A regional emergency and coastguard service needs an unarmed electric flying wing for reconnaissance over fires, floods and search areas. Its crews work from vans, on ground without a runway. The service flies and repairs the aircraft itself, so parts damaged in the field must be replaceable with hand tools. It wants a middle-priced machine: cheap enough to lose now and then, good enough to fly every week.

The aircraft leaves from the catapult that the service already owns. The carriage pushes forward on two round stubs in line, one on each side of the body. Recovery starts from a 200 m circuit and ends on rough open ground. The aircraft should fly again the same day with its cameras unharmed.

It carries two cameras that the service already uses. One is a 10x zoom block of 32 × 48 × 36 mm with a 30 mm lens, 85 g. The other is a wide-angle unit of 18 × 20 × 18 mm, 14 g. The picture must stay steady and level in turns. The aircraft stands in summer sun and meets light rain.

| Need | Target or limit |
|---|---|
| Volume | 200 a year |
| Take-off mass | 11 kg at most |
| Endurance in cruise | 3.5 h |
| Dash speed | 100 km/h |
| Span | 3.2 m at most |
| Longest piece when packed | 1.2 m |
| Catapult stubs | 15.9 mm diameter, tips 176 mm apart |
| Launch acceleration | 6 g |
| Turns and gusts | 3 g |
| Level view | from ahead to 90° on each side |
| View up and down | 25° up, 90° down |
| Bank with a level picture | 35° |
| Skin temperature | 55 °C, still fair |
| Battery change in the field | 10 minutes |

## Design

## Endurance sets the weight

I estimate the cruise draw at 270 W, so 3.5 h takes 945 Wh. A lithium-ion pack of 21.6 V and 45 Ah holds 972 Wh. It weighs 3.9 kg, over a third of the 11 kg allowed.

A span of 2.8 m, with chords of 485 mm at the wing root and 430 mm at the fins, gives about 1.22 m². At 11 kg that is 88 N/m², and the stall lies near 12 m/s at a lift coefficient of 1.

The catapult pushes with 11 × 6 × 9.81 = 647 N, taken as 650 N. A 3 g turn needs 324 N of lift.

## Keeping propellers, canopy and camera apart

| Choice | Taken | Alternative, and why it loses |
|---|---|---|
| Thrust | Two 330 mm tractor propellers, 550 mm off the centre | One tail propeller of equal disc area is 467 mm across. Its radius of 233 mm exceeds the 181 mm from chord plane to floor, and it stands in the canopy's way |
| Landing | Parachute, then an air bag | A belly slide at 12 m/s has ½ × 11 × 12² = 790 J to lose, with the camera 22 mm off the ground |
| Attitude under the canopy | On its back | Belly down, the camera side lands first |
| Skins | Formed ABS | Glass laminate is lighter, but needs hand work on every skin |

## One tube for catapult and canopy

An aluminium tube through the keel offers its ends to the carriage and its middle to the parachute's bridle. I allow 1,000 N for the canopy opening at 20 m/s. Between side plates 137 mm apart this bends the 15.9 × 1.6 mm tube with 32 N m. Over a section modulus of 233 mm³ that is 136 MPa, half the yield of 6061-T6.

A servo arm holds the belly door. Its shaft is upright, so the door's load cannot turn it. A spring then pushes the pack out with 34 N.

The bag lies in a well in the hatch, and a blower fills it in an estimated 20 s. At 5 m/s that costs 100 m of height. Its vents hold 5 kPa on 0.25 m², or 1,250 N: about 11 g on 11.9 kg. The battery tray is therefore rated for 12 g.

## A wing that packs and can be mended

A 25 × 22 mm carbon tube joins the wings. At 3 g the lift outboard of the root is about 120 N, 0.5 m out: 60 N m, or 98 MPa in the tube. Beyond it, carbon caps on a plywood web take over.

A second joint at each fin lets the crew replace an outer panel, with its fin, alone. There a 12 mm tube sits 115 mm deep in the foam. At 3 g the panel's 40 N of lift, 0.19 m out, presses on the foam with up to (6 × 7,600/115² + 4 × 40/115)/12 = 0.4 MPa. Light moulded foams crush at that or less, so a denser grade or a longer socket must be chosen, then tested.

## What each axis needs and gets

| Axis | Needs | Has |
|---|---|---|
| Propeller, 100 km/h | Drag about 17 N at a coefficient of 0.03; 482 W ÷ 0.65 ÷ 2 = 371 W, or 0.39 N m at 9,000 rpm | 0.4 N m rated, 0.5 peak |
| Elevon, 22° at 100 km/h | 473 Pa × 0.056 m² × 0.108 m × 0.25 = 0.72 N m | 0.6 N m servo × 32/20 = 0.96 N m |
| Head pan, the head's axis with the most mass to turn, 180°/s in 0.2 s | 0.60 kg × (0.05 m)² × 16 rad/s² = 0.024 N m | 0.06 N m direct |
| Parachute latch | 22 N × 0.3 × 20 mm = 0.13 N m | 0.6 N m |

Each motor stands on a nacelle with a 9 mm back wall. With 7 mm its first mode would be an estimated 165 Hz, only 10% over the propeller's 150 Hz. The thicker wall gives (7/9)³ = 0.47 times as much. If a third of the nacelle's give lies there, the mode rises to 165/√(1 − 0.53/3) = 182 Hz. A tap test must show at least 180 Hz, a fifth clear; with less, the nacelle must be stiffened further, or a motor could shake loose in flight. The speed controllers are set to hold the propellers to 9,000 rpm, which a full battery could otherwise exceed. Each elevon turns on a 3 mm rod in three brackets. The middle one locates it, and the outer two leave the nylon 2.5 mm a side to grow.

## A steady camera under the nose

Pan, tilt and roll axes meet at one point, each with a hollow direct-drive motor, so there is no gear play in the picture. A thin 30 × 37 mm bearing below the pan motor takes the head's tilting moment. Four silicone dampers carry the head, and a rubber ring catches it at launch and under the canopy. Hard stops on all three axes protect the leads.

The tilt axis hangs 67.5 mm under the bridge. At 60.5 mm the lens ring would strike the bridge just past 30° up, and a level view abeam in a 35° bank needs 35°. At the 37° stop the ring reaches 66.6 mm over the axis, and clears the bridge by 0.9 mm.

## Pieces for 200 aircraft a year

| Pieces | Material | Process, and what it asks |
|---|---|---|
| Shells, wing skins | ABS, 1 mm | Formed in hollow tools, routed; split on the chord plane |
| Ribs, spars, longerons, box | Birch plywood | Laser-cut; flat, with tabs and slots |
| Fins | Birch plywood, 6 mm | Routed, edges rounded |
| Stringers | Spruce | Sawn to five lengths |
| Hatch, elevons, nacelles, nose and avionics trays, head covers, door | PA12 | Powder-printed; openings to let powder out |
| Outer panels, belly fairing | Foam | Moulded; draft, pockets |
| Head plate, bridge, neck, spigot, trunnion | Aluminium 6061-T6 | Turned or milled; running seats cut in one chucking |
| Camera cradle | Aluminium 5052-H32 | Laser-cut, one bend |
| Horns, hinge rods | Stainless 304 | Laser-cut; sawn |

ABS grows far more than wood. Stringers and false ribs therefore divide the skins into narrow bays, 25 to 30 mm clear between neighbouring stringers ahead of the spar at the root.

Motors, servos, propellers, cameras, autopilot, radio, battery, parachute, landing bag and carbon tubes are bought.

## Leads across the joints

Power runs ahead of the spar through the ribs' windows, with a keyed plug at each wing root. Motor current passes a safety plug under the starboard root. Pulling it stops both motors and leaves the avionics on. Three leads pass down the pan axis and along the bridge, and two of them go on through the hollow tilt trunnion.

## Build and repair

1. Bond ribs, spars and stringers, then close each wing with its skins.
2. Build the centre frame, bond on the shells and lock the main joiner.
3. Fit parachute box, door unit and head from below, and most of the electronics through the hatch.
4. Add fairing and anchor tube, slide on wings and outer panels, then fit the propellers and close the hatch.

One screw from below locks each wing and each outer panel. An elevon servo comes out with its cover after four screws and the pushrod.

## Check against the brief

| Target | Verdict |
|---|---|
| 11 kg | Missed: the budget is 11.9 kg; the ABS skins and printed parts are the price of quick production. They must shed 0.9 kg; what laminate skins and thinner prints, the nacelles apart, save has to be worked out, against more hand work |
| 3.5 h | To be tested: 972/270 = 3.6 h, with no reserve. To hold back a tenth, the draw must fall to 0.9 × 972/3.5 = 250 W, first through the lower mass; a flight at 11 kg must show whether that is enough |
| 100 km/h | To be tested; pitch speed is 137 km/h. Below 9,000 rpm the same power takes more than 0.39 N m, so the propeller's curves must show that 0.4 N m will do, or its pitch must change |
| Span 3.2 m | Met: 2.8 m |
| Packed 1.2 m | Met: 1.04 m, across the joiner |
| Catapult stubs | Met: 15.875 mm, 176 mm |
| 6 g launch | To be tested; 11.9 kg raises the push to 700 N |
| 3 g | To be tested, for the foam sockets |
| Level view | Met along the line of sight: pan ±153° for 90°. Abeam, a wide picture also shows a propeller, which the service has yet to be asked about, and to starboard the airspeed probe, which must move; the fairing hides level views aft |
| Up and down | Met: 37° and 102°, for 25° and 90° |
| 35° bank | Met along the line of sight, but for the airspeed probe: 42° looking ahead. Abeam on the low side a level view needs 35° up and gets 37°; a wide picture also shows the leading edge there. The probe lies 92 mm to starboard and 26 mm over the tilt axis, so near 16° of bank to that side its 4 mm tube crosses the view abeam as a blurred band; it must move before release |
| Recovery from 200 m, cameras unharmed | To be tested; I estimate that the canopy must open at 150 m or more. Repacking for a flight the same day has to be timed |
| 55 °C skins, light rain | To be tested |
| Battery in 10 minutes | To be tested: eight hatch screws, two straps, one plug |
| Middle price | Not costed: parts and hours have to be priced, and the service asked for its limit |
| 200 a year | Not shown: tool output and bonding hours have to be worked out |
| Repair with hand tools | Met for propellers, wings, outer panels and elevon servos, which unscrew; for the centre body's bonded shells a repair has to be worked out |
| Steady picture | To be tested in flight; if it shakes, the dampers must change |

Other points stay open. The head clears the fairing by 4.7 mm, and may swing back an estimated 4 mm of that at full speed; if it touches in a test, the fairing's socket must be widened. With the wings level the blades clear a flat floor by only 7 mm, and they touch it when a wing drops, so the safety plug stays out on the ground. After a landing it is still in, so the autopilot is set to hold both motors off until it feels the launch, and again once the canopy is out. A descent from 200 m also drifts with the wind. In 10 m/s of wind that is 200/5 × 10 = 400 m, so the autopilot is set to open the canopy that far upwind of ground kept clear of people. The model that follows doesn't have the lighter skins and prints or the moved probe, and it can't be released without them, or before the nacelles pass their tap test and the foam sockets their load test.

design.py (build123d, millimetres) builds the pieces and their assembly, and ends with product, the parts list, where each made piece names the folder of its shop programs. Its other words: bodies: what moves as one, the first standing still; joins: how the copies of a body hold; joints: a tree, each at 0 in the pose drawn; after: joints that move first; holds_by: the pair that keeps a setting, or hand, or load; stops: copies that meet at the end of a range; loops: pins that close a linkage; springs: their two ends; cables: drawn only; order: each copy with the way it comes from, and how far; show: about six seconds of the product at work; comes_out: pulls right out; in_place: wound, tied or threaded where it sits; carries: the load of its use; yearly: how many are made in a year; spec: the ratings, loads, sizes and flows of such a product; drives: what moves each axis; tools: tool points with their payload; balances: it walks, flies, swims or balances. Part 1 of 5:

FILE: design.py
"""Twin-motor flying wing with a three-axis camera head. Unarmed; autopilot, radio, antenna and cameras are closed, bought units.

The aircraft's own frame has X along the span (+X is port), Y aft and Z up from the chord plane. AIR lifts it off the floor.
"""

import math
from bisect import bisect
from functools import cache

from build123d import *


# Outer form
HALF_SPAN = 1400
HEIGHT = 181  # chord plane over the floor
ROOT = 270  # where a wing comes off the centre body
WING_END = 937
FIN_T = 6
TIP_ROOT = WING_END + FIN_T
ROOT_ROW = (-114, 371, 56)  # leading edge, trailing edge, thickness
END_ROW = (0, 430, 47)
CENTRE_ROW = (-236, 436, 57)
CENTRE_BLEND = (106, 110, 100)  # how far each of the three reaches along the span
TIP_ROWS = [(TIP_ROOT, 0, 430), (1020, 11, 434), (1100, 30, 436), (1200, 78, 438), (1300, 174, 436), (1360, 252, 420), (1390, 312, 394), (HALF_SPAN, 350, 368)]
TIP_RISE = 7.5  # dihedral of the outer panels
TIP_WALL = 4
TIP_SEAM_Y, TIP_SEAM_END, TIP_SEAM = 352, 1230, (1.2, 0.5)  # a fine line along the top of each outer panel; its width and depth
TIP_POCKETS = [((10, 110), (66, 108), 210), ((134, 254), (166, 251), 330), ((270, 382), (273, 374), 360)]  # y at the root, y at the bottom, depth
EDGE = 0.8  # half the trailing edge's thickness
CAMBER = 0.08  # reflexed
HUMP_H, HUMP_W = 51, 88
CHIN_H, CHIN_W = 9, 120
SHEET, SKIN = 1, 0.9
BOND = 0.15  # glue line between frame and skin, and in printed seats
SEAM = 0.09  # half the glue line between two skins
TRIM_R = 2  # corners of the skins' openings
HATCH_Y, HATCH_HALF, HATCH_R, HATCH_GAP = (-168, 212), 100, 44, 0.8
HATCH_GROOVE_Y, HATCH_GROOVE = (-105, -52), (1, 0.5)  # a short line on each side, inside the seam: its ends, width and depth
HATCH_RIBS, HATCH_RIB = (-140, -92, 12, 113, 177), (1.2, 12, 5)  # places along Y; thickness, and depth in the middle and at the bead
HATCH_SPINE_Y = (22, HATCH_RIBS[3])  # a rib along the middle, behind the battery
SIDE_SCREW_X, SIDE_SCREW_Y = 84, (*HATCH_RIBS[1:3], HATCH_RIBS[4])  # sunk screws hold its sides to within 0.8 at top speed
SIDE_BOSS_D, SIDE_GRIP, RIM_LUG = 9, 8, (10, 11)  # their bosses, and what they clamp of them; width and depth of the rim's lugs, which take them
HATCH_BEAD = (-9.4, -7.6)  # this and the next two lie so far outside the hatch's edge
RIM, RIM_T, RIM_SCREW_Y = (-6, 9), 1.4, -180  # the ledge under the hatch's edge, bonded inside the shell, where one screw places it
GASKET, GASKET_T, GASKET_GAP, HATCH_LAND = (-5.4, -0.4), 4, 2.8, 0.8  # a land under the hatch's edge squeezes it into the gap
RIM_DROP = HATCH_LAND - BOND + GASKET_GAP
PAD_Y, PAD_W = ((-88, -54), (-10, 10)), 24  # foam over the battery backs the hatch against the landing bag
NOSE_LAP, NOSE_WALL = 8, 1  # the strips that back the leading edge's seam

# Stringers and false ribs leave the skins bays of 30 to 40, which stay flat 40 K over the gluing temperature
STRINGER, STRINGER_L = (4, 3), {"Full stringer": 664, "Stringer": 606, "Half stringer": 370, "Short stringer": 268, "Stub stringer": 150}
FRONT_STRINGERS = [(0.11, -1, "Full stringer"), (0.17, -1, "Full stringer"), (0.23, -1, "Stringer"), (0.3, -1, "Half stringer"), (0.3, 1, "Stub stringer"),
                   (0.37, -1, "Stub stringer"), (0.37, 1, "Half stringer"), (0.44, 1, "Stringer")]  # share of the chord, from the root (-1) or the end rib (1), length; they stop short of the spar
REAR_STRINGERS = (0.51, 0.58, 0.65)  # the lower ones stop on each side of the servo
STRINGERS = [*[(side, *row) for side in (1, -1) for row in FRONT_STRINGERS], *[(1, share, -1, "Full stringer") for share in REAR_STRINGERS],
             *[(-1, share, end, "Short stringer") for share in REAR_STRINGERS for end in (-1, 1)]]
FALSE_RIB_T, FALSE_RIB_NOSE, FALSE_RIB_X, TAIL_RIB_X = 1.5, 12, {"Inner": 135, "Middle": 203, "Outer": 235}, {"Inner": 311, "Outer": 904}

# Plywood frame
PLY = 3
SLOT = PLY + 0.15
TAB = 16
TEE_NUTS, TEE_NUT_T = {2: (8, 3, 2.8), 3: (10, 4, 2.8)}, 0.7  # by thread: flange, barrel and its length; thickness of the flange
RIB_NOSE = 6  # from the leading edge to a rib
RAIL = 7  # wood left between a window and the skin
SPAR_Y = 99
CAP_W, CAP_T = 10, 1.2  # carbon spar caps
LONGERON_X, LONGERON_Y, SIDE_RIB_X = 68.5, (-203, 396), 170
BAY_HALF = LONGERON_X - PLY / 2
BAY_Y = (-97.5, 17.5)  # the battery bay's bulkheads
REAR_BULKHEAD_Y = 184
BATTERY_FLOOR, KEEL_Z = -112, -131
BATTERY = (130, 110, 146)
STRAP_Y, STRAP_W, STRAP_T = (-80, 0), 20, 1.2
HANDLE_H = 18  # the battery's webbing handle, over its top
BATTERY_BOOT, BATTERY_BOOT_AT = (14, 18, 10), (44, -20.5)  # where its own leads leave its top
XT90_PLUG, XT90_NOSE, XT90_PITCH, PLUG_GRIP = (21, 18, 10), (18, 9.5, 7), 11, 0.04  # XT90: grip and nose of the plug, which is a push fit in its socket
XT90_SOCKET, XT90_FLANGE, XT90_HOLES = (23, 18, 12), (41, 3, 14), [(-16.5, 0), (16.5, 0)]  # its panel socket
BATTERY_SOCKET_X = -26  # flush in the middle bulkhead, so that the battery rises past it

# One tube through the keel, just ahead of the balance point: the catapult's carriage takes its ends, and the parachute its middle
ANCHOR_Y, ANCHOR_Z, ANCHOR_D, ANCHOR_WALL, ANCHOR_L = 30, -130, 15.875, 1.6, 176
ANCHOR_HOLE, ANCHOR_SCREW_X, ANCHOR_SCREW_L, BRIDLE_TAIL = 16, 59, 10, 6
ANCHOR_GROOVE = (4, 0.6)  # width and depth: the tip of a set screw stands in each, so that the tube can't slide out
BRIDLE_GAP, BRIDLE_SLEEVE, BRIDLE_FLANGE = STRAP_W + 2, (19.4, 16.4), (22, 2)  # two spacers keep the bridle in the middle: outside and bore; diameter and thickness of a flange
LOBE_Y, LOBE_Z = ANCHOR_Y + 22, ANCHOR_Z - 20  # the keel round it
LAUNCH_N, OPENING_N = 650, 1000  # 6 g on the rail; the canopy's pull at 20 m/s

# Wing joints
JOINER_Y, JOINER_D, JOINER_L = 80, 25, 1038
TIP_JOINER_Y, TIP_JOINER_Z, TIP_JOINER_D, TIP_JOINER_L = 122, 6, 12, 300
TIP_SOCKET = 115  # how deep the outer joiner sits in the foam
SLEEVE_PLAY, SLEEVE_WALL = 0.2, 0.7  # sleeves come wound to their joiner's size, and are bonded in line with it through them
COLLAR_L, COLLAR_SEAT = 22, 6
CLOCK_HOLE, LOCK_HOLE = 4.2, 4.5  # the first fixes the main joiner in the centre body, so that the others lie under the wings' lock screws
PIN_D, PIN_L, PIN_Y, TIP_PIN_SOCKET = 6, 110, 262, 38
PLUG_Y, PLUG_SIZE = 22, (34, 13)

# Propulsion
MOTOR_X, MOTOR_Y, MOTOR_Z = 550, -100, -9  # the motor's mounting face
MOTOR_D, MOTOR_H, MOTOR_SHAFT, MOTOR_STUD, MOTOR_HOLES = 46.4, 26, 6, 20, 25  # size 4012; four M3 on a 25 circle
MOTOR_PLATE_T, LEAD_HOLES = 3.04, 33  # three leads and the cooling air pass on this circle
MOTOR_BUSH, BUSH_HEAD_T, BUSH_L, BUSH_GRIP = (8, 4.8, 9.5), 1.2, 7.9, 3.2  # nylon snap bush: hole, bore and head
NACELLE_W, NACELLE_BACK, NACELLE_WALL = 52, -32, 1.8
NACELLE_ROWS = [(MOTOR_Y + MOTOR_PLATE_T, -35, 17, 8), (-66, -34, 20, 6), (NACELLE_BACK, -22, 24, 3)]  # y, bottom, top, corner
PLATE_SCREWS = 38  # square
NACELLE_SCREWS = [(hand * x, z) for x, z in ((10, 12), (20, -12)) for hand in (1, -1)]  # as far apart as a key reaches past the motor plate's bosses
NACELLE_FOOT = 9
NACELLE_WINDOWS = [(47, 6, -6), (28, 6, -16), (10, 10, -10)]  # width, top, bottom: they leave a beam under the upper screws and a lug under each lower one
FIREWALL_T = 6
CONTROLLER, CONTROLLER_SCREW = (24, 27, 9), 16.5  # it goes into the nacelle's sloping floor from below
SINK_PLATE, SINK_FINS, SINK_FIN = (40, 31, 2), 8, (1, 6)  # its heat sink stands in the propeller's wash; thickness and height of a fin
PROP_R, PROP_PITCH, HUB_D, HUB_T, BLADE_ANGLE = 165, 254, 30, 12, 96  # 13 x 10 inch
BLADE_ROWS = [(10, 9, 7), (24, 12, 6), (45, 19, 4.2), (75, 22, 3.2), (110, 20, 2.4), (140, 15, 1.7), (157, 9.5, 1.2), (PROP_R, 3.5, 0.8)]  # radius, chord, thickness
CONE_D, CONE_L = 22, 20

ELEVON_X, ELEVON_CHORD, ELEVON_GAP = (352, 872), 108, 2
ELEVON_R, ELEVON_WALL, ELEVON_THROW = 12.2, 0.9, 22
HINGE_D, HINGE_ROD_L, HINGES, BRACKET_W, BRACKET_HOLE = 3, 584, (40, 250, 480), 6, 3.1
HINGE_FLOAT = (2.5, 0.3, 2.5)  # play on each side of a bracket: the middle one locates the elevon, which grows freely past the others
ROD_SCREW_AT, ROD_SCREW_L, ROD_SCREW_LEAN = 272, 10, 20  # it locks the rod in the elevon beside the horn, and leans aft, clear of the skin
REAR_SPAR = 15.5  # its aft face, ahead of the hinge line
HORN_AT, HORN_T, HORN_DROP = 290, 1.52, 32
PUSHROD_L, CLEVIS_L = 77, 17  # from pin to pin, and from a pin to the end of its clevis
PUSHROD_D, PUSHROD_CUT, CLEVIS_PIN_D, HORN_HOLE = 3, 55, 2, 2.05
SERVO_CASE, SERVO_UP, SERVO_DOWN, SERVO_AXIS = (36, 15), 8, 22, 8
SERVO_HOLES, SERVO_ARM, SERVO_ARM_Z, SERVO_TILT = (-31.5, 11.5), 20, 13.5, 5.8
COVER_X, COVER_Z, COVER_T, COVER_INSET = (-46, 26), (-30, 24), 1.5, 4.5
FRAME_LIFT = 1.3  # the servo frame over the cover
RIB_X = {"root": ROOT + PLY / 2, "inner": ELEVON_X[0] - PLY / 2, "inner motor": MOTOR_X - (NACELLE_W + SLOT) / 2 - 0.1,
         "outer motor": MOTOR_X + (NACELLE_W + SLOT) / 2 + 0.1, "middle": 755, "outer": ELEVON_X[1] + PLY / 2, "end": WING_END - PLY / 2}
SHORT_RIBS = ("inner motor", "outer motor", "middle")

# Fins: their ridge and tail as y, z
FIN_FOOT, FIN_RIDGE, FIN_TAIL = 52, [(170, 46), (330, 62), (440, 58), (497, 46)], [(516, 22), (502, -8), (482, -19)]
FIN_KEEL, FIN_EDGE = 290, 2

# Camera head, about the point where its three axes meet
HEAD_Y, HEAD_Z, HEAD_TILT = -188, -102, 9  # it looks up by HEAD_TILT
DRUM_R, DRUM_HALF, DRUM_WALL, DRUM_EDGE, DRUM_SPLIT = 57, 49, 2, 18, 30
SNOUT = (25, 30, 20)  # centres of its rounded front corners, ahead and over the axis, and their radius
BEZEL_D, BEZEL_BORE, BEZEL_SEAT, BEZEL_Y, BEZEL_T, BEZEL_SPIGOT = 90, 72, 80, -48, 5, 3
GLASS_D, GLASS_T = 76, 2
CAP_SCREWS = (86, 44)
CHEEK_X, CHEEK_R, CHEEK_TOP, CHEEK_EDGE = (50, 74), 43, 67.5, 18  # at the upper tilt stop the lens ring passes 0.9 under the bridge
RECESS_D, RECESS_DEPTH = 46, 4
CHEEK_SCREWS = (111, 24)
BRIDGE_L, BRIDGE_W, BRIDGE_T, CABLE_GROOVE = 122, 34, 4.76, (4.6, 3)
NECK_D, NECK_H, NECK_BORE = 34, 13, 7
PAN_BEARING, PAN_SHOULDER, PAN_LAND = (30, 37, 4), 32, 0.5  # a 6706, low in the spigot's cup, takes the head's tilting moment; what stands free below it
PAN_PILOT, PAN_FLOAT = (10, 1.5), 0.6  # the neck's pilot in the rotor's H7 recess; room over the 6706, for the motor's height
CUP_D, CUP_BORE, CUP_HOLE = 42, 35.8, 50  # the last is the bore of the nose tray's collar, with room to sway
SNUBBER, SNUBBER_Z, SNUBBER_WALL = (54, 45, 5), -27, 2  # a rubber ring in that collar catches the cup at launch and under the canopy: outside, bore, thickness
PAN_STOP, TILT_STOPS, ROLL_STOP = 153, (HEAD_TILT - 37, HEAD_TILT + 102), 42  # hard stops, which keep the leads from winding up
STOP_D, TILT_PEG_R, STOP_RIB = 5, 26, 3
TRIM_WEIGHT = (46, 24.4, 14, 4.76)  # outside, bore, gap and thickness: it balances the tilt motor about the pan axis
SPIGOT_D, SPIGOT_FLANGE, HEAD_PLATE_T, HEAD_ARM_T, HEAD_RING_D, HEAD_RING_FRONT = 34, 2, 9.53, 3, 44, 20
GIMBAL_D, GIMBAL_H, GIMBAL_BASE_HOLES, GIMBAL_BELL_HOLES = 35, 19, 25, 16  # size 2808, M2.5
TRUNNION = [(24, 2), (34, 2), (12.5, 1), (10.01, 5.5)]  # diameters and lengths: pilot, flange, shoulder, m5 journal for a 6800 bearing
BEARING_SEAT, BEARING_W = 19.02, 5  # H7 for the 6800
TRUNNION_BORE = 6
ROLL_BASE_Y = 46
CRADLE_T, CRADLE_BEND, CRADLE_FLOOR, CRADLE_FRONT = 1.52, 2, -18, -34
ZOOM_AT, ZOOM_SCREWS, WIDE_AT, WIDE_SCREWS, SENSOR_AT = (6, -8), [(0, -16), (0, 16)], (-22, -22), [(0, -6), (0, 6)], (-22, 10)
CAMERA_SCREWS = [(x + i, y + j) for (x, y), screws in ((ZOOM_AT, ZOOM_SCREWS), (WIDE_AT, WIDE_SCREWS)) for i, j in screws]
DAMPER_D, DAMPER_H, DAMPERS = 12, 15, (60, 44)  # set wide, so that the head swings back only 4 at top speed
BRIDGE_TOP = HEAD_Z + CHEEK_TOP + BRIDGE_T
PAN_BASE = BRIDGE_TOP + NECK_H + GIMBAL_H
HEAD_PLATE_Z = PAN_BASE + SPIGOT_FLANGE
NOSE_TRAY_Z = HEAD_PLATE_Z + HEAD_PLATE_T - HEAD_ARM_T - DAMPER_H

# Belly fairing: y, half width at the keel, bottom, corner
COWL_ROWS = [(-143, 76, -152, 52), (-122, 77.5, -160, 38), (-96, 78, -163, 30), (-42, 78, -163, 30)]
BELLY_HALF, BELLY_Z, BELLY_CORNER, BELLY_WALL, DRAFT = 75, -176, 22, 5, 1
BELLY_ROWS = [(y, BELLY_HALF, z, BELLY_CORNER) for y, z in ((-32, -158), (12, BELLY_Z), (186, BELLY_Z))]
TAIL_ROWS = [BELLY_ROWS[-1], (201, 74, -171, 24), (226, 69, -150, 28), (256, 58, -109, 28), (283, 42, -60, 24), (304, 27, -17, 16)]
SOCKET_R = 84  # the head turns in it, 4.7 clear
BELLY_SCREWS, WASHER = [(-88, -122), (-62, -122), (172, -140)], (9, 3.2, 0.8)  # two in the keel and one in the door frame
SPACER_D, SPACER_L = 6, (8, 8, 5)  # the screws clamp these, and squeeze the foam only a little
PROBE_X, PROBE_Z, PROBE_Y, PROBE_D = -92, -76, (-290, -112), 4
PROBE_SOCKET, PEG_D, PEG_END = 20, 6, -68
NIPPLE_D, NIPPLE_L, PROBE_HEAD = 2, 8, (7, 8)  # for the two hoses; diameter and length of the head that carries them
STATIC_AT, STATIC_HOLE, STATIC_DROP = 32, 0.6, 4  # four holes, eight diameters behind the tip, lead round the inner tube to the lower nipple
PROBE_FOOT, PROBE_FOOT_X = (32, 30), -81.5  # bonded to the fairing's side
HOSE_X, HOSE_Y = -73.5, -56  # where its hoses rise into the body
STRAKE_X, STRAKE_W, STRAKE_REACH = 28, 12, 70  # two soft strakes under the tail catch the open door, so far from its pin

# Under the wing roots, each on a bracket from longeron to side rib: the safety plug to starboard, and the radio to port with its fins in the airstream
SAFETY_X, RADIO_X, BRACKET_Y, BRACKET_SEAT, BRACKET_RAIL_Z = -112, 120, 4, -30.5, (-26, -12)
SAFETY_PAD, RADIO_PAD, PAD_CORNER = (45, 18), (62, 60), 3
RADIO, RADIO_FLANGE, RADIO_HOLES, RADIO_FINS = (44, 52, 15), (60, 58, 2), (52, 44), (9, 1.2, 8)  # the last: count, thickness and height

# It lands on its back, on a bag that a blower fills from a well in the hatch
# 150 J at 5 m/s: the bag's vents hold 5 kPa on 0.25 m2, which stops it at 11 g in 170 of the bag's 330, with the blades still 60 off the ground
WELL_HALF, WELL_Y, WELL_FLOOR, WELL_WALL, WELL_R = 60, (114, 176), 20, 2, 6
WELL_MIDDLE, WELL_COLLAR = sum(WELL_Y) / 2, 5
LID_T, LID_LAP, LID_GAP = 1.2, 2.5, 0.4
TONGUE, TONGUE_X, TONGUE_PLAY, BARB = (12, 1.2, 14), 36, 0.2, 0.8  # four hold the lid with 14 N; the airstream pulls with 5 N, and the blower pushes with 29 N
BAG_MOUTH, BAG_SCREWS = (108, 52, 4), (96, 42)
BAG_AHEAD = 105  # from its mouth to the middle of the filled bag, which lies over the balance point
BLOWER_X, BLOWER_D, BLOWER_H, BLOWER_BORE, BLOWER_HOLES = 30, 40, 28, 28, [(-24, 0), (24, 0)]
BLOWER_SEAL_T, BLOWER_GAP, DRAIN = 5, 3.5, (56, 118)  # foam, squeezed into the gap under the well; where the well drains
LANDING_G = 12

# Parachute bay, door and latch
DOOR_HALF, DOOR_Y, DOOR_T, DOOR_GAP = 50, (20, REAR_BULKHEAD_Y - PLY / 2), 2.5, 0.5
DOOR_OPEN, DOOR_RIB = 195, (2, 16)  # it folds back and up against the tail, out of the bridle's way
DOOR_TOP = BELLY_Z + DOOR_T
DOOR_FRAME_T, DOOR_FRAME_H, DOOR_FRAME_Y = 3.5, 10, (13, 196)
KNUCKLE_R, KNUCKLE_W, KNUCKLE_NECK, DOOR_RELIEF = 3.5, 18, 4, (4, 2.1)  # the frame's rear edge is cut back, so that the door stops on the strakes alone
DOOR_PIN_Y, DOOR_PIN_Z, DOOR_PIN_L = DOOR_Y[1] + KNUCKLE_R, BELLY_Z - HINGE_D / 2, 2 * (DOOR_HALF - DOOR_GAP)
LATCH_Y, LATCH_Z, LATCH_OPEN = 6, -149.5, 80  # the servo's shaft is upright, so the hook's load can't turn it
HOOK_W, HOOK_RAMP, DOOR_OVERTRAVEL = 18, (6, 1.6), 1  # the arm runs under a ramp and draws the door in, which has that far to spare before its ledges
TRIGGER, TRIGGER_Y, TRIGGER_Z = (30, 49, 14), -29, -141  # it works the latch and the blower from a cell of its own
BOX_WALL, BOX_FRONT, BOX_TOP, BOX_LAP, BOX_FINGER = 1.5, 41.5, -28, 6, 40  # the plywood box that guides the pack out; the rear bulkhead is its back
BOX_FOOT, BOX_Y = BELLY_Z + DOOR_FRAME_H, (BOX_FRONT + DOOR_Y[1]) / 2
PARACHUTE, PACK_OUT = (94, 137, 121), 140  # 1.5 litres; the soft pack is drawn as a block
EJECTOR_Z, EJECTOR_T, EJECTOR_SKIRT, EJECTOR_LUG, EJECTOR_STROKE = DOOR_TOP + PARACHUTE[2], 1.2, 12, (10, 5), 100
SPRING_D, SPRING_WIRE, SPRING_COILS, SPRING_FREE, SPRING_L = 86, 2.6, 3, 165, 18  # it pushes with 34 N, and still with 11 N at the end of its stroke
SPRING_BORE = SPRING_D + 5  # of the ring at each end: the steep coils grow as they are pressed flat
SEAT_Z, SEAT_T, SEAT_W, SEAT_RING = EJECTOR_Z + EJECTOR_T + SPRING_L, 2, SPRING_BORE + 5, 5

# Electrics
NOSE_TRAY_T, TRAY_T, TRAY_RIB, TRAY_Z, BOSS_H, BOSS_L = 2, 3.2, 6, 17, 4, 8
BOARD_SIZE, BOARD_Y, BOARD_T, BOARD_HOLES = (112, 74), 66, 1.6, (104, 66)
BOARD_Z = TRAY_Z + BOSS_H + 2
BOARD_PLUGS = {"battery": (26, -28), "safety": (-41, -21), "port motor": (41, 0), "starboard motor": (-41, 0), "port wing": (51, 18), "starboard wing": (-51, 18),
               "autopilot": (-30, 31), "latch": (-8, 31), "head": (8, 31), "radio": (30, 31)}
BOARD_FUSES, XT60_PITCH, PIGTAIL_PITCH = [(28, -4), (-28, -4)], 7.2, 14
DECK_Y, DECK_Z = 104, WELL_FLOOR - WELL_WALL - BLOWER_GAP - BLOWER_H  # behind the board, the avionics tray steps down under the well
UNITS = {"autopilot": ((-32, 154), (44, 52, 16)), "gimbal driver": ((-33, -134), (40, 40, 9)), "switch": ((33, -134), (40, 40, 10))}  # place, size
ANTENNA_Y, ANTENNA_Z, ANTENNA, ANTENNA_HOLES = -136, 12, (130, 42, 14), (121, 30)
NOSE_CAMERA, NOSE_CAMERA_Y, NOSE_CAMERA_SCREWS, NOSE_WINDOW = (19, 13, 19), -218.5, [(-6, -3.5), (6, -3.5)], 7
NOSE_GLASS, NOSE_GLASS_Y = (6.8, 1), -233.2
NOSE_CAMERA_Z = NOSE_TRAY_Z + NOSE_CAMERA[2] / 2
HATCH_SCREWS = (BAY_Y[0] - 8, REAR_BULKHEAD_Y + 8)


# The outer form as numbers

def smooth(rows, x):
    """The row at x, on curves that pass through the given rows and never overshoot them."""
    rates = [[(v - u) / (b[0] - a[0]) for u, v in zip(a, b)] for a, b in zip(rows, rows[1:])]
    slopes = [rates[0], *([2 * p * q / (p + q) if p * q > 0 else 0 for p, q in zip(a, b)] for a, b in zip(rates, rates[1:])), rates[-1]]
    k = min(max(bisect([row[0] for row in rows], x) - 1, 0), len(rows) - 2)
    h = rows[k + 1][0] - rows[k][0]
    t = (x - rows[k][0]) / h
    return [(1 + 2 * t) * (1 - t) ** 2 * a + t * (1 - t) ** 2 * h * p + t * t * (3 - 2 * t) * b + t * t * (t - 1) * h * q
            for a, b, p, q in zip(rows[k], rows[k + 1], slopes[k], slopes[k + 1])]


def fade(x, width):
    return math.exp(-(abs(x) / width) ** 2.4)


def station(x):
    """Leading edge, trailing edge and thickness of the centre body and inner wing at x."""
    wing = [a + (b - a) * (abs(x) - ROOT) / (WING_END - ROOT) for a, b in zip(ROOT_ROW, END_ROW)]
    return [v + (centre - v) * fade(x, width) for v, centre, width in zip(wing, CENTRE_ROW, CENTRE_BLEND)]


def airfoil(u, thickness, side):
    """Height of the upper (side 1) or depth of the lower (side -1) surface at the fraction u of the chord."""
    return thickness * math.sqrt(u) * (1 - u) * (1.66 - 0.95 * u + 0.55 * u * u) * (1 + side * CAMBER * (1 - 1.5 * u)) + EDGE * u


def surface(x, t, side):
    """A point of the outer surface; t runs from 0 at the leading edge to 1 at the trailing edge."""
    lead, trail, thickness = station(x)
    u = math.sin(t * math.pi / 2) ** 2
    if side > 0:
        s = x / (HUMP_W * (1 - 0.1 * u * u))
        swell = HUMP_H * u ** 0.6 * (1 - u ** 6) * math.exp(-0.3 * s ** 2 - 0.7 * s ** 4)
    else:
        swell = CHIN_H * (math.sqrt(u / 0.02) * math.exp(0.5 - u / 0.04) - 3 * u * (1 - u) ** 3) * fade(x, CHIN_W)
    return Vector(x, lead + u * (trail - lead), side * (SEAM + airfoil(u, thickness, side) + swell))


def under(x, t, side, depth):
    """The point in the same section that lies depth under the outer surface."""
    if not depth:
        return surface(x, t, side)
    t = min(t, 0.995)
    along = surface(x, t + 1e-4, side) - surface(x, max(t - 1e-4, 0), side)
    normal = (surface(x + 0.01, t, side) - surface(x - 0.01, t, side)).cross(along).normalized() * side
    return surface(x, t, side) - Vector(0, normal.Y, normal.Z) * (depth / (1 - normal.X ** 2))


def height(x, y, side, depth=0):
    """z of the surface that lies depth under the skin, over the place x, y."""
    low, high = 0, 1
    for _ in range(18):
        t = (low + high) / 2
        point = under(x, t, side, depth)
        low, high = (t, high) if point.Y < y else (low, t)
    return point.Z


def section(x, side, depth):
    """Half a section, closed along the chord plane; a room reaches past that plane."""
    points = [under(x, k / 28, side, depth) for k in range(29)]
    floor = side * (-3 if depth else SEAM)
    if depth:
        for end in (0, -1):
            points[end] = Vector(x, points[end].Y, -0.3 * side)
    corners = [points[-1], Vector(x, points[-1].Y, floor), *[Vector(x, points[0].Y, floor)] * bool(depth), points[0]]
    return Wire([Edge.make_spline(points, parameters=list(range(29))), *(Edge.make_line(a, b) for a, b in zip(corners, corners[1:]))])


@cache
def centre_form(side, depth=0, past=0):
    return Solid.make_loft([section((ROOT + past) * k / 22, side, depth) for k in range(-22, 23)])


@cache
def wing_form(side, depth=0, past=0):
    return Solid.make_loft([section(x, side, depth) for x in (ROOT - past, WING_END + past)], ruled=True)


def tip_station(x):
    """Leading edge, trailing edge, thickness and rise of an outer panel at x."""
    _, lead, trail = smooth(TIP_ROWS, x)
    return lead, trail, (trail - lead) * END_ROW[2] / (END_ROW[1] - END_ROW[0]), (x - TIP_ROOT) * math.tan(math.radians(TIP_RISE))


def tip_room(x, y, side):
    """From an outer panel's chord to the inside of its wall."""
    lead, trail, thickness, _ = tip_station(x)
    return airfoil((y - lead) / (trail - lead), thickness, side) - TIP_WALL


def tip_section(x):
    lead, trail, thickness, rise = tip_station(x)
    shares = [math.sin(k * math.pi / 40) ** 2 for k in range(21)]
    upper, lower = ([Vector(x, lead + u * (trail - lead), rise + side * airfoil(u, thickness, side)) for u in shares] for side in (1, -1))
    return Wire([*(Edge.make_spline(points, parameters=list(range(21))) for points in (upper, lower)), Edge.make_line(upper[-1], lower[-1])])


@cache
def tip_form():
    return Solid.make_loft([tip_section(TIP_ROOT + (HALF_SPAN - TIP_ROOT) * math.sin(k * math.pi / 50) / math.sin(24 * math.pi / 50)) for k in range(25)])


def rib_edge(x, y, side):
    """Where a plate that stands along Y at x ends under the skin."""
    return side * min(side * height(x + way * PLY / 2, y, side, SKIN + BOND) for way in (-1, 1))


def frame_edge(x, y, side, thickness=PLY):
    """The same for a plate that stands along X at y."""
    return side * min(side * height(x, y + way * thickness / 2, side, SKIN + BOND) for way in (-1, 1))


def steps(a, b, count, crowd=1):
    """From a to b; with crowd over 1 the steps are shorter near a."""
    return [a + (b - a) * (k / count) ** crowd for k in range(count + 1)]


def grid(across, along):
    return [(i * across / 2, j * along / 2) for i in (-1, 1) for j in (-1, 1)]


def ring(diameter, start=45):
    return [(diameter / 2 * math.cos(math.radians(a)), diameter / 2 * math.sin(math.radians(a))) for a in range(start, start + 360, 90)]


def hinge_y(x):
    return station(x)[1] - ELEVON_CHORD


def at(origin, z_dir=(0, 0, 1), x_dir=None):
    return Plane(origin=origin, x_dir=x_dir, z_dir=z_dir).location


def opposite(place, flips="y"):
    """The place on the starboard side that answers to a place on the port side; the piece's own axis flips is reversed."""
    plane = Plane(place)
    origin, x_dir, z_dir = (Vector(-v.X, v.Y, v.Z) for v in (plane.origin, plane.x_dir, plane.z_dir))
    return at(origin, -z_dir if flips == "z" else z_dir, -x_dir if flips == "x" else x_dir)


X, Y, Z = Vector(1, 0, 0), Vector(0, 1, 0), Vector(0, 0, 1)
LOW = (Align.CENTER, Align.CENTER, Align.MIN)
HIGH = (Align.CENTER, Align.CENTER, Align.MAX)
AIR = Pos(0, 0, HEIGHT)
HINGE_SWEEP = math.degrees(math.atan2(END_ROW[1] - ROOT_ROW[1], WING_END - ROOT))
HINGE = Pos(ELEVON_X[0], hinge_y(ELEVON_X[0])) * Rot(Z=HINGE_SWEEP)  # X runs outboard along the hinge line
ELEVON_L = (ELEVON_X[1] - ELEVON_X[0]) / math.cos(math.radians(HINGE_SWEEP))
SERVO_SHAFT = HINGE * at((HORN_AT - SERVO_ARM_Z, -PUSHROD_L, SERVO_ARM - HORN_DROP), X, Y)
SERVO = SERVO_SHAFT * Rot(Z=SERVO_TILT)
SERVO_FRAME = SERVO * at((0, FRAME_LIFT - SERVO_CASE[1] / 2, 0), Y, X)
MOTOR = at((MOTOR_X, MOTOR_Y, MOTOR_Z), -Y, X)
NACELLE_FLOOR = [Vector(0, y, bottom) for y, bottom, *_ in NACELLE_ROWS[1:]]
SINK = at((NACELLE_FLOOR[0] + NACELLE_FLOOR[1]) / 2, (NACELLE_FLOOR[1] - NACELLE_FLOOR[0]).cross(X), X)  # Z points out of the nacelle, Y forward
HEAD = Pos(0, HEAD_Y, HEAD_Z)
DRUM = HEAD * Rot(X=-HEAD_TILT)
COVER_SCREWS = [(x, z) for x in (COVER_X[0] + COVER_INSET, COVER_X[1] - COVER_INSET) for z in (COVER_Z[0] + COVER_INSET, COVER_Z[1] - COVER_INSET)]
MAIN_COLLAR_X = RIB_X["inner motor"] - PLY / 2
TIP_COLLAR_X = RIB_X["middle"] + PLY / 2
SLEEVE_D, TIP_SLEEVE_D = (d + SLEEVE_PLAY + 2 * SLEEVE_WALL for d in (JOINER_D, TIP_JOINER_D))
LOCK_X, TIP_LOCK_X = MAIN_COLLAR_X - (COLLAR_L - COLLAR_SEAT) / 2 - 1, TIP_COLLAR_X + (COLLAR_L - COLLAR_SEAT) / 2 + 3
LOCK_DROP = 9  # from a joiner's wall to the head of its lock screw


# Skins. The openings are drawn in plan, and cut straight down.

def hatch_outline(grow=0):
    with BuildSketch() as plan:
        with Locations((0, sum(HATCH_Y) / 2)):
            RectangleRounded(2 * (HATCH_HALF + grow), HATCH_Y[1] - HATCH_Y[0] + 2 * grow, HATCH_R + grow)
    return plan.sketch


def belly_openings():
    with BuildSketch() as plan:
        front, rear = BAY_Y[0] - PLY / 2 - 1, LOBE_Y + 1
        with Locations((0, (front + rear) / 2)):
            RectangleRounded(2 * LONGERON_X + PLY + 2, rear - front, TRIM_R)  # for the keel
        with Locations((0, HEAD_Y)):
            Circle(SNUBBER[0] / 2 + SNUBBER_WALL + BOND)
        with Locations(*[(x, HEAD_Y + y) for x, y in grid(*DAMPERS)], *[(x, NOSE_CAMERA_Y + y) for x, y in NOSE_CAMERA_SCREWS]):
            Circle(3.5)  # the screws of the dampers and of the forward camera are reached through these
        with Locations((0, REAR_BULKHEAD_Y)):
            RectangleRounded(2 * (DOOR_HALF + BOX_WALL + 1), 8, TRIM_R)  # for the back of the parachute box
        for x, pad in ((SAFETY_X, SAFETY_PAD), (RADIO_X, RADIO_PAD)):
            with Locations((x, BRACKET_Y)):
                RectangleRounded(*[size + 2 * BOND for size in pad], PAD_CORNER + BOND)
        with Locations((HOSE_X + 2, HOSE_Y)):
            RectangleRounded(10, 14, 4)
    return plan.sketch


def wing_openings(side):
    half = NACELLE_W / 2 + 0.2
    inner, outer = ELEVON_X
    with BuildSketch() as plan:
        with Locations((MOTOR_X, NACELLE_BACK + 0.1)):
            RectangleRounded(2 * half, 80, TRIM_R, align=(Align.CENTER, Align.MAX))
        with BuildLine():
            FilletPolyline((inner, hinge_y(inner) - 1), (outer, hinge_y(outer) - 1), (outer, 460), (inner, 460), radius=TRIM_R, close=True)
        make_face()
        if side < 0:
            corners = [(SERVO * Pos(x, -SERVO_CASE[1] / 2 - COVER_T, z)).position for x, z in
                       ((COVER_X[0] - 0.5, COVER_Z[0] - 0.5), (COVER_X[0] - 0.5, COVER_Z[1] + 0.5), (COVER_X[1] + 0.5, COVER_Z[1] + 0.5), (COVER_X[1] + 0.5, COVER_Z[0] - 0.5))]
            with BuildLine():
                FilletPolyline(*[(p.X, p.Y) for p in corners], radius=4, close=True)
            make_face()
            with Locations((LOCK_X, JOINER_Y), (TIP_LOCK_X, TIP_JOINER_Y)):
                Circle(5)
    return plan.sketch


@cache
def centre_skin(side):
    with BuildPart() as skin:
        add(centre_form(side, 0, -SEAM))
        add(centre_form(side, SKIN, 2), mode=Mode.SUBTRACT)
    return skin.part


def make_upper_shell():
    with BuildPart() as shell:
        add(centre_skin(1))
        extrude(hatch_outline(HATCH_GAP), amount=100, mode=Mode.SUBTRACT)
        with Locations(at((0, CENTRE_ROW[0], NOSE_CAMERA_Z), Y)):
            Cylinder(NOSE_WINDOW / 2, 20, mode=Mode.SUBTRACT)
        with Locations(hatch_screw(RIM_SCREW_Y)):
            Cylinder(1.2, 8, mode=Mode.SUBTRACT)
    return shell.part


def make_lower_shell():
    with BuildPart() as shell:
        add(centre_skin(-1))
        extrude(belly_openings(), amount=-60, mode=Mode.SUBTRACT)
    return shell.part


def hatch_screw(y):
    """On the hatch's outside, square to it."""
    return at((0, y, height(0, y, 1)), Vector(0, height(0, y - 1, 1) - height(0, y + 1, 1), 2), X)


@cache
def hump_form(depth):
    return Solid.make_loft([section(ROOT * k / 22, 1, depth) for k in range(-11, 12)])


def hatch_band(outlines, top, bottom):
    """A ring between two outlines of the hatch, from top to bottom under the upper shell's glue line."""
    with BuildPart() as band:
        extrude(hatch_outline(outlines[1]) - hatch_outline(outlines[0]), amount=100)
        add(Pos(Z=-top) * hump_form(SKIN + BOND), mode=Mode.INTERSECT)
        add(Pos(Z=-bottom) * hump_form(SKIN + BOND), mode=Mode.SUBTRACT)
    return band.part


def rib_depth(x):
    _, middle, end = HATCH_RIB
    return middle - (middle - end) * (x / (HATCH_HALF + HATCH_BEAD[0])) ** 2


def side_screws():
    """On the rim's lugs, which pass under the hatch's bead."""
    return [(hand * SIDE_SCREW_X, y, round(height(HATCH_HALF + HATCH_BEAD[1], y, 1, SKIN) - HATCH_RIB[2] - 1.5, 1)) for hand in (1, -1) for y in SIDE_SCREW_Y]


def well_outline(grow=0):
    with BuildSketch() as plan:
        with Locations((0, WELL_MIDDLE)):
            RectangleRounded(2 * (WELL_HALF + grow), WELL_Y[1] - WELL_Y[0] + 2 * grow, WELL_R + grow)
    return plan.sketch


def well_layer(grow, depth):
    """All that lies within grow of the well, from depth under the hatch's outside upward."""
    with BuildPart() as layer:
        extrude(well_outline(grow), amount=100)
        add(Pos(Z=-depth) * hump_form(0), mode=Mode.SUBTRACT)
    return layer.part


def barbs():
    """On the well's front and rear walls, each at the height of its barb's tip; X points into the wall."""
    return [at((hand * TONGUE_X, y, round(height(TONGUE_X, y, 1) - LID_T - TONGUE[2], 1)), X * way, Y * way) for hand in (1, -1) for y, way in zip(WELL_Y, (-1, 1))]


def make_hatch():
    bead_x = HATCH_HALF + sum(HATCH_BEAD) / 2
    with BuildPart() as ribs:  # they keep its sides down on the gasket, against the suction over the hump
        for y in HATCH_RIBS:
            top, bottom = ([(x, height(x, y, 1, SKIN / 2) - share * rib_depth(x)) for x in steps(-HATCH_HALF, HATCH_HALF, 16)] for share in (0, 1))
            with BuildSketch(Plane.XZ.offset(-y)):
                with BuildLine():
                    Spline(top)
                    Spline(bottom)
                    Line(top[0], bottom[0])
                    Line(top[-1], bottom[-1])
                make_face()
            extrude(amount=HATCH_RIB[0] / 2, both=True)
        top, bottom = ([(y, height(0, y, 1, SKIN / 2) - depth) for y in steps(*HATCH_SPINE_Y, 6)] for depth in (0.1, HATCH_RIB[1] - 2))
        with BuildSketch(Plane.YZ):
            with BuildLine():
                Spline(top)
                Spline(bottom)
                Line(top[0], bottom[0])
                Line(top[-1], bottom[-1])
            make_face()
        extrude(amount=HATCH_RIB[0] / 2, both=True)
        extrude(hatch_outline(sum(HATCH_BEAD) / 2), amount=100, mode=Mode.INTERSECT)
    with BuildPart() as housings:  # the landing bag's well, with a collar for its lid, and the side screws' bosses
        with BuildSketch(Plane.XY.offset(WELL_FLOOR - WELL_WALL)):
            add(well_outline(WELL_WALL))
        extrude(amount=60)
        add(well_layer(WELL_COLLAR, LID_T + WELL_WALL))
        with Locations(*side_screws()):
            Cylinder(SIDE_BOSS_D / 2, 30, align=LOW)
        add(Pos(Z=-SKIN / 3) * hump_form(0), mode=Mode.INTERSECT)
    with BuildPart() as hatch:
        add(hump_form(0))
        extrude(hatch_outline(), amount=100, mode=Mode.INTERSECT)
        add(hump_form(SKIN), mode=Mode.SUBTRACT)
        add(hatch_band(HATCH_BEAD, -0.4, HATCH_RIB[2]))
        add(hatch_band((sum(HATCH_BEAD) / 2 + 0.3, GASKET[1] + 0.2), -0.3, HATCH_LAND - BOND))
        add(ribs.part)
        add(housings.part)
        with BuildSketch(Plane.XY.offset(WELL_FLOOR)):
            add(well_outline())
        extrude(amount=60, mode=Mode.SUBTRACT)
        add(well_layer(LID_LAP + LID_GAP, LID_T), mode=Mode.SUBTRACT)
        with BuildSketch(*barbs()):
            Polygon((0, -2.5 * BARB), (BARB, 0), (0, BARB), (-BARB, 0), align=None)
        extrude(amount=TONGUE[0] / 2 + 1, both=True, mode=Mode.SUBTRACT)
        with BuildSketch(Plane.XY.offset(WELL_FLOOR)):
            with Locations((BLOWER_X, WELL_MIDDLE)):
                Circle(BLOWER_BORE / 2)
            with Locations(DRAIN, *[(x, WELL_MIDDLE + y) for x, y in grid(*BAG_SCREWS)]):
                Circle(1.7)
        extrude(amount=-WELL_WALL, mode=Mode.SUBTRACT)
        with Locations(*[(x, y, z + SIDE_GRIP + 10) for x, y, z in side_screws()]):
            CounterBoreHole(1.9, 3.3, 10, SIDE_GRIP + 10)
        width, depth = HATCH_GROOVE
        floor = [(y, height(bead_x, y, 1) - depth) for y in steps(*HATCH_GROOVE_Y, 3)]
        with BuildSketch(Plane.YZ.offset(bead_x), Plane.YZ.offset(-bead_x)):
            with BuildLine():
                Spline(floor)
                Polyline(floor[0], (floor[0][0], 60), (floor[-1][0], 60), floor[-1])
            make_face()
        extrude(amount=width / 2, both=True, mode=Mode.SUBTRACT)
        for y, float_y in zip(HATCH_SCREWS, (0.2, 2)):  # the rear hole is a slot, for the print's length
            with BuildSketch(hatch_screw(y)):
                SlotCenterToCenter(float_y, 3.4, rotation=90)
            extrude(amount=4, both=True, mode=Mode.SUBTRACT)
    return hatch.part


def make_bag_lid():
    """Flush in the hatch; the bag pushes it off, and keeps it on a cord."""
    width, thickness, length = TONGUE
    face, back = -TONGUE_PLAY, -TONGUE_PLAY - thickness
    with BuildPart() as tongues:
        with BuildSketch(*barbs()):  # the barb holds at 45 degrees, and leads in at 22
            Polygon((back, -2.5 * BARB), (face, -2.5 * BARB), (face + BARB, 0), (face, BARB), (face, 2 * length), (back, 2 * length), align=None)
        extrude(amount=width / 2, both=True)
        with BuildSketch(Plane.YZ):
            with Locations(lid_eye()[1:]):
                RectangleRounded(6, 6, 2)
                Rectangle(6, 6, align=(Align.CENTER, Align.MIN))
                Circle(1, mode=Mode.SUBTRACT)
        extrude(amount=1, both=True)
        add(Pos(Z=-LID_T / 2) * hump_form(0), mode=Mode.INTERSECT)
    with BuildPart() as lid:
        add(well_layer(LID_LAP, LID_T))
        add(hump_form(0), mode=Mode.INTERSECT)
        add(tongues.part)
    return lid.part


def lid_eye():
    return 0, WELL_MIDDLE, height(0, WELL_MIDDLE, 1) - LID_T - 2


def make_landing_bag():
    """Folded on its mouth plate; the soft pack is drawn as a block."""
    with BuildPart() as bag:
        with BuildSketch(Plane.XY.offset(WELL_FLOOR + BAG_MOUTH[2])):
            add(well_outline(-3))
        extrude(amount=60)
        add(Pos(Z=-LID_T - 1) * hump_form(0), mode=Mode.INTERSECT)
        with Locations(lid_eye()):
            Box(14, 10, 12, mode=Mode.SUBTRACT)
    return bag.part


def make_bag_mouth():
    with BuildPart() as mouth:
        with BuildSketch():
            RectangleRounded(*BAG_MOUTH[:2], WELL_R)
            with Locations((BLOWER_X, 0)):
                Circle(BLOWER_BORE / 2, mode=Mode.SUBTRACT)
            with Locations(*grid(*BAG_SCREWS)):
                Circle(1.5, mode=Mode.SUBTRACT)
        extrude(amount=BAG_MOUTH[2])
    return mouth.part


def hatch_rail(grow, drop):
    """The eight lengths of a line round the hatch, grow outside its edge and drop under the upper shell's glue line."""
    runs = [[edge @ share for share in steps(0, 1, 12)] for edge in hatch_outline(grow).wire().order_edges()]
    return [Edge.make_spline([(p.X, p.Y, height(p.X, p.Y, 1, SKIN + BOND) - drop) for p in run], parameters=list(range(13))) for run in runs]


def make_hatch_rim():
    step, bottom = HATCH_GAP + RIM_T, RIM_DROP + RIM_T
    profile = [(RIM[0], RIM_DROP), (HATCH_GAP, RIM_DROP), (HATCH_GAP, 0), (RIM[1], 0), (RIM[1], RIM_T), (step, RIM_T), (step, bottom), (RIM[0], bottom)]
    rails = [hatch_rail(*corner) for corner in profile]
    with BuildPart() as rim:
        add(Solid(Shell([Face.make_surface_from_curves(*sides) for a, b in zip(rails, rails[1:] + rails[:1]) for sides in zip(a, b)])))
        seat = hatch_screw(RIM_SCREW_Y) * Pos(Z=-SKIN - BOND - 0.1)
        with BuildSketch(seat):
            SlotCenterPoint((0, 2.5), (0, 0), 7)
            Circle(0.85, mode=Mode.SUBTRACT)
        extrude(amount=-6)
        for x, y, z in side_screws():  # each lug is bonded to a longeron, too
            hand, (width, depth), root = (1 if x > 0 else -1), RIM_LUG, LONGERON_X + PLY / 2 + BOND
            inner, outer = ((place, height(place, y, 1, SKIN + BOND) - RIM_DROP - RIM_T * 0.6) for place in (HATCH_HALF + RIM[0] + 0.5, HATCH_HALF - 1.5))
            corners = [(root, z), (root, z - depth), (abs(x) + width / 2, z - depth + 3), (outer[0], z - 4), outer, inner, (inner[0], z)]
            with BuildSketch(Plane.XZ.offset(-y)):
                Polygon(*[(hand * i, j) for i, j in corners][::hand], align=None)
            extrude(amount=width / 2, both=True)
            with Locations((x, y, z)):
                Hole(2, 6)  # M3 heat-set insert
    return rim.part


def make_gasket():
    """A strip of foam tape, drawn as it lies and at its full thickness."""
    return hatch_band(GASKET, RIM_DROP - GASKET_T, RIM_DROP)


def make_landing_pad(end):
    """Drawn flat: X aft, Y up. It is bonded under the hatch, and stands just over the battery's straps."""
    floor = BATTERY_FLOOR + BATTERY[2] + STRAP_T + 0.3
    top = [(y, height(PAD_W / 2, y, 1, SKIN)) for y in steps(*PAD_Y[end], 2)]
    with BuildPart() as pad:
        with BuildSketch():
            with BuildLine():
                ThreePointArc(*top)
                Polyline(top[0], (top[0][0], floor), (top[-1][0], floor), top[-1])
            make_face()
        extrude(amount=PAD_W / 2, both=True)
    return pad.part


def nose_section(x, depth, reach):
    """The inside of the leading edge, back to about reach behind it."""
    lead, trail, _ = station(x)
    last = 2 / math.pi * math.asin(math.sqrt(reach / (trail - lead)))
    upper, lower = ([under(x, t, side, depth) for t in steps(0, last, 4)] for side in (1, -1))
    return Wire([Edge.make_spline([*lower[:0:-1], (upper[0] + lower[0]) / 2, *upper[1:]], parameters=list(range(9))), Edge.make_line(upper[-1], lower[-1])])


def nose_strip(places, ribs):
    """A channel that both skins lap on, with a solid, notched pad on the nose of each rib; a rib is its x and the y of its nose."""
    with BuildPart() as room:
        add(Solid.make_loft([nose_section(x, SKIN + BOND + NOSE_WALL, 2 * NOSE_LAP) for x in (places[0] - 1, *places[1:-1], places[-1] + 1)]))
        with Locations(*ribs):
            Box(PLY + 5, 60, 60, mode=Mode.SUBTRACT)
    with BuildPart() as strip:
        add(Solid.make_loft([nose_section(x, SKIN + BOND, NOSE_LAP) for x in places]))
        add(room.part, mode=Mode.SUBTRACT)
        with Locations(*ribs):
            Box(PLY + 0.6, 30, 60, align=(Align.CENTER, Align.MIN, Align.CENTER), mode=Mode.SUBTRACT)
    return strip.part

@cache
def make_wing_nose(outer, hand=1):
    """One lies on each side of the nacelle."""
    if hand < 0:
        return mirror(make_wing_nose(outer), Plane.YZ)
    ribs = [x for x in RIB_X.values() if (x > MOTOR_X) == outer]
    return nose_strip([ribs[0] - 1, ribs[-1] + 1], [(x, station(x)[0] + RIB_NOSE) for x in ribs])


def make_centre_nose():
    ribs = [(LONGERON_X, LONGERON_Y[0]), *[(x, station(x)[0] + RIB_NOSE) for x in (SIDE_RIB_X, ROOT - PLY / 2)]]
    lens = at((0, NOSE_GLASS_Y, NOSE_CAMERA_Z), -Y)
    with BuildPart() as seat:
        with Locations(lens * Pos(Z=-2)):
            Cylinder(NOSE_WINDOW / 2 + 2, 8, align=LOW)
        add(Solid.make_loft([nose_section(x, SKIN + BOND + NOSE_WALL / 2, NOSE_LAP) for x in (-NOSE_WINDOW, 0, NOSE_WINDOW)]), mode=Mode.INTERSECT)
    with BuildPart() as strip:
        add(nose_strip(steps(0.5 - ROOT, ROOT - 0.5, 44), [(hand * x, y) for hand in (1, -1) for x, y in ribs]))
        add(seat.part)
        with Locations(lens):
            Cylinder(NOSE_WINDOW / 2, 8, align=LOW, mode=Mode.SUBTRACT)  # the forward camera's glass
            Cylinder(NOSE_WINDOW / 2 - 0.8, 8, mode=Mode.SUBTRACT)
    return strip.part


def stringer_place(side, share, x):
    """Z runs outboard along the stringer's middle, X aft along the skin."""
    t = 2 / math.pi * math.asin(math.sqrt(share))
    start, root, end = (under(place, t, side, SKIN + BOND + STRINGER[1] / 2) for place in (x, ROOT, WING_END))
    along, aft = (end - root).normalized(), surface(MOTOR_X, t + 0.01, side) - surface(MOTOR_X, t - 0.01, side)
    return at(start, along, aft - along * aft.dot(along))


def stringer_span(side, share, end, name):
    """The x of its two ends; one lies a glue line off the root rib or the end rib."""
    reach = STRINGER_L[name] * Plane(stringer_place(side, share, ROOT)).z_dir.X
    start = ROOT + PLY + 0.5 if end < 0 else WING_END - PLY - 0.5 - reach
    return start, start + reach


def stringer_rows(name):
    return [row for row in STRINGERS if row[3] == name]


def stringer_start(row):
    return stringer_place(*row[:2], stringer_span(*row)[0])


def make_stringer(name):
    with BuildPart() as stringer:
        Box(*STRINGER, STRINGER_L[name], align=LOW)
    return stringer.part


@cache
def make_wing_skin(side, hand=1):
    """hand: 1 port, -1 starboard."""
    if hand < 0:
        return mirror(make_wing_skin(side), Plane.YZ)
    with BuildPart() as skin:
        add(wing_form(side, 0, -SEAM))
        add(wing_form(side, SKIN, 2), mode=Mode.SUBTRACT)
        extrude(wing_openings(side), amount=60, both=True, mode=Mode.SUBTRACT)
    return skin.part


TIP_HOLES = [(TIP_JOINER_Y, TIP_JOINER_Z, TIP_JOINER_D + 0.1, TIP_SOCKET), (PIN_Y, 0, PIN_D + 0.1, TIP_PIN_SOCKET)]  # y, z, diameter, depth


def tip_pocket(mouth, bottom, depth):
    """It narrows all round from the root, so that the mould's core draws out along the dihedral."""
    wires = []
    for x, span, draft in ((TIP_ROOT, mouth, 0), (TIP_ROOT + depth, bottom, depth / 110)):
        upper, lower = ([Vector(x, y, tip_station(x)[3] + side * max(0.6, min(tip_room(x, y, side), tip_room(TIP_ROOT, y, side) - draft))) for y in steps(*span, 6)] for side in (1, -1))
        wires.append(Wire([*(Edge.make_spline(points, parameters=list(range(7))) for points in (upper, lower)), *(Edge.make_line(upper[k], lower[k]) for k in (0, -1))]))
    return Solid.make_loft(wires, ruled=True)


def tip_seam():
    """A vee, which runs out toward the tip."""
    (width, depth), wires = TIP_SEAM, []
    for x in steps(TIP_ROOT - 1, TIP_SEAM_END, 8):
        lead, trail, thickness, rise = tip_station(x)
        z = rise + airfoil((TIP_SEAM_Y - lead) / (trail - lead), thickness, 1) - (depth if x < TIP_SEAM_END - 1 else -depth / 2)
        wires.append(Wire.make_polygon([(x, TIP_SEAM_Y, z), (x, TIP_SEAM_Y + width, z + 2 * depth), (x, TIP_SEAM_Y - width, z + 2 * depth)]))
    return Solid.make_loft(wires)


@cache
def make_outer_panel(hand=1):
    if hand < 0:
        return mirror(make_outer_panel(), Plane.YZ)
    with BuildPart() as panel:
        add(tip_form())
        add([tip_seam(), *[tip_pocket(*pocket) for pocket in TIP_POCKETS]], mode=Mode.SUBTRACT)
        for y, z, d, depth in TIP_HOLES:
            with Locations(at((TIP_ROOT, y, z), X)):
                Cylinder(d / 2, 2 * (depth + 0.5), mode=Mode.SUBTRACT)
    return panel.part


FIN_WINDOWS = [((52, 0), (70, 26)), ((192, 4), (96, 32)), ((362, 0), (56, 9))]  # hidden between the wing and its outer panel


def fin_outline():
    nose = [(p.Y, p.Z) for p in (*[surface(WING_END, t, -1) for t in steps(0.6, 0.03, 12)], surface(WING_END, 0, 1), *[surface(WING_END, t, 1) for t in steps(0.03, 0.18, 3)])]
    foot = (FIN_FOOT, height(WING_END, FIN_FOOT, 1))
    with BuildSketch() as outline:
        with BuildLine():
            ridge = Spline(*nose, foot, *FIN_RIDGE, *FIN_TAIL)
            Spline(ridge @ 1, (FIN_KEEL + 110, -22), ridge @ 0, tangents=(ridge % 1, ridge % 0))
        make_face()
    return outline.sketch


def make_fin():
    """Drawn flat: X aft, Y up."""
    with BuildPart() as fin:
        extrude(fin_outline(), amount=FIN_T / 2, both=True)
        fillet(fin.edges().filter_by(Plane.XY), FIN_EDGE)
        with BuildSketch():
            for place, size in FIN_WINDOWS:
                with Locations(place):
                    RectangleRounded(*size, 4)
            for y, z, d, _ in TIP_HOLES:
                with Locations((y, z)):
                    Circle(d / 2 + 0.05)
        extrude(amount=FIN_T, both=True, mode=Mode.SUBTRACT)
    return fin.part


# The frame. Ribs are drawn flat with X aft and Y up, bulkheads and spars with X along the span and Y up.

def rib_outline(x, front, rear):
    places = steps(front, rear, 26, 1.8)
    upper, lower = ([(y, rib_edge(x, y, side)) for y in places] for side in (1, -1))
    with BuildSketch() as outline:
        with BuildLine():
            Spline(upper)
            Spline(lower)
            Line(upper[0], lower[0])
            Line(upper[-1], lower[-1])
        make_face()
    return outline.sketch


def frame_outline(y, left, right, count, thickness=PLY, inset=0):
    upper, lower = ([(x, frame_edge(x, y, side, thickness) - side * inset) for x in steps(left, right, count)] for side in (1, -1))
    with BuildSketch() as outline:
        with BuildLine():
            Spline(upper)
            Spline(lower)
            Line(upper[0], lower[0])
            Line(upper[-1], lower[-1])
        make_face()
    return outline.sketch


def rib_windows(x, spans):
    """Lightening windows, which are the cable ways too."""
    with BuildSketch() as windows:
        for front, rear in spans:
            top, bottom = (side * (min(side * rib_edge(x, y, side) for y in (front + 3, rear - 3)) - RAIL) for side in (1, -1))
            with Locations(((front + rear) / 2, (top + bottom) / 2)):
                RectangleRounded(rear - front, top - bottom, min(8, (top - bottom) / 2 - 0.5))
    return windows.sketch


def rim_notch(*ends):
    """Room in a plate's top edge, between two of its points, for the hatch's rim and bead."""
    (a, a_top), (b, b_top) = sorted(ends)
    with BuildSketch() as notch:
        Polygon((a, a_top - HATCH_RIB[2] - 1), (b, b_top - HATCH_RIB[2] - 1), (b, 70), (a, 70), align=None)
    return notch.sketch


def cap_edge(x, side):
    """The outside of a spar cap."""
    return frame_edge(x, SPAR_Y, side, CAP_W)


def rear_spar_y(x):
    return hinge_y(x) - (REAR_SPAR + PLY) / math.cos(math.radians(HINGE_SWEEP))
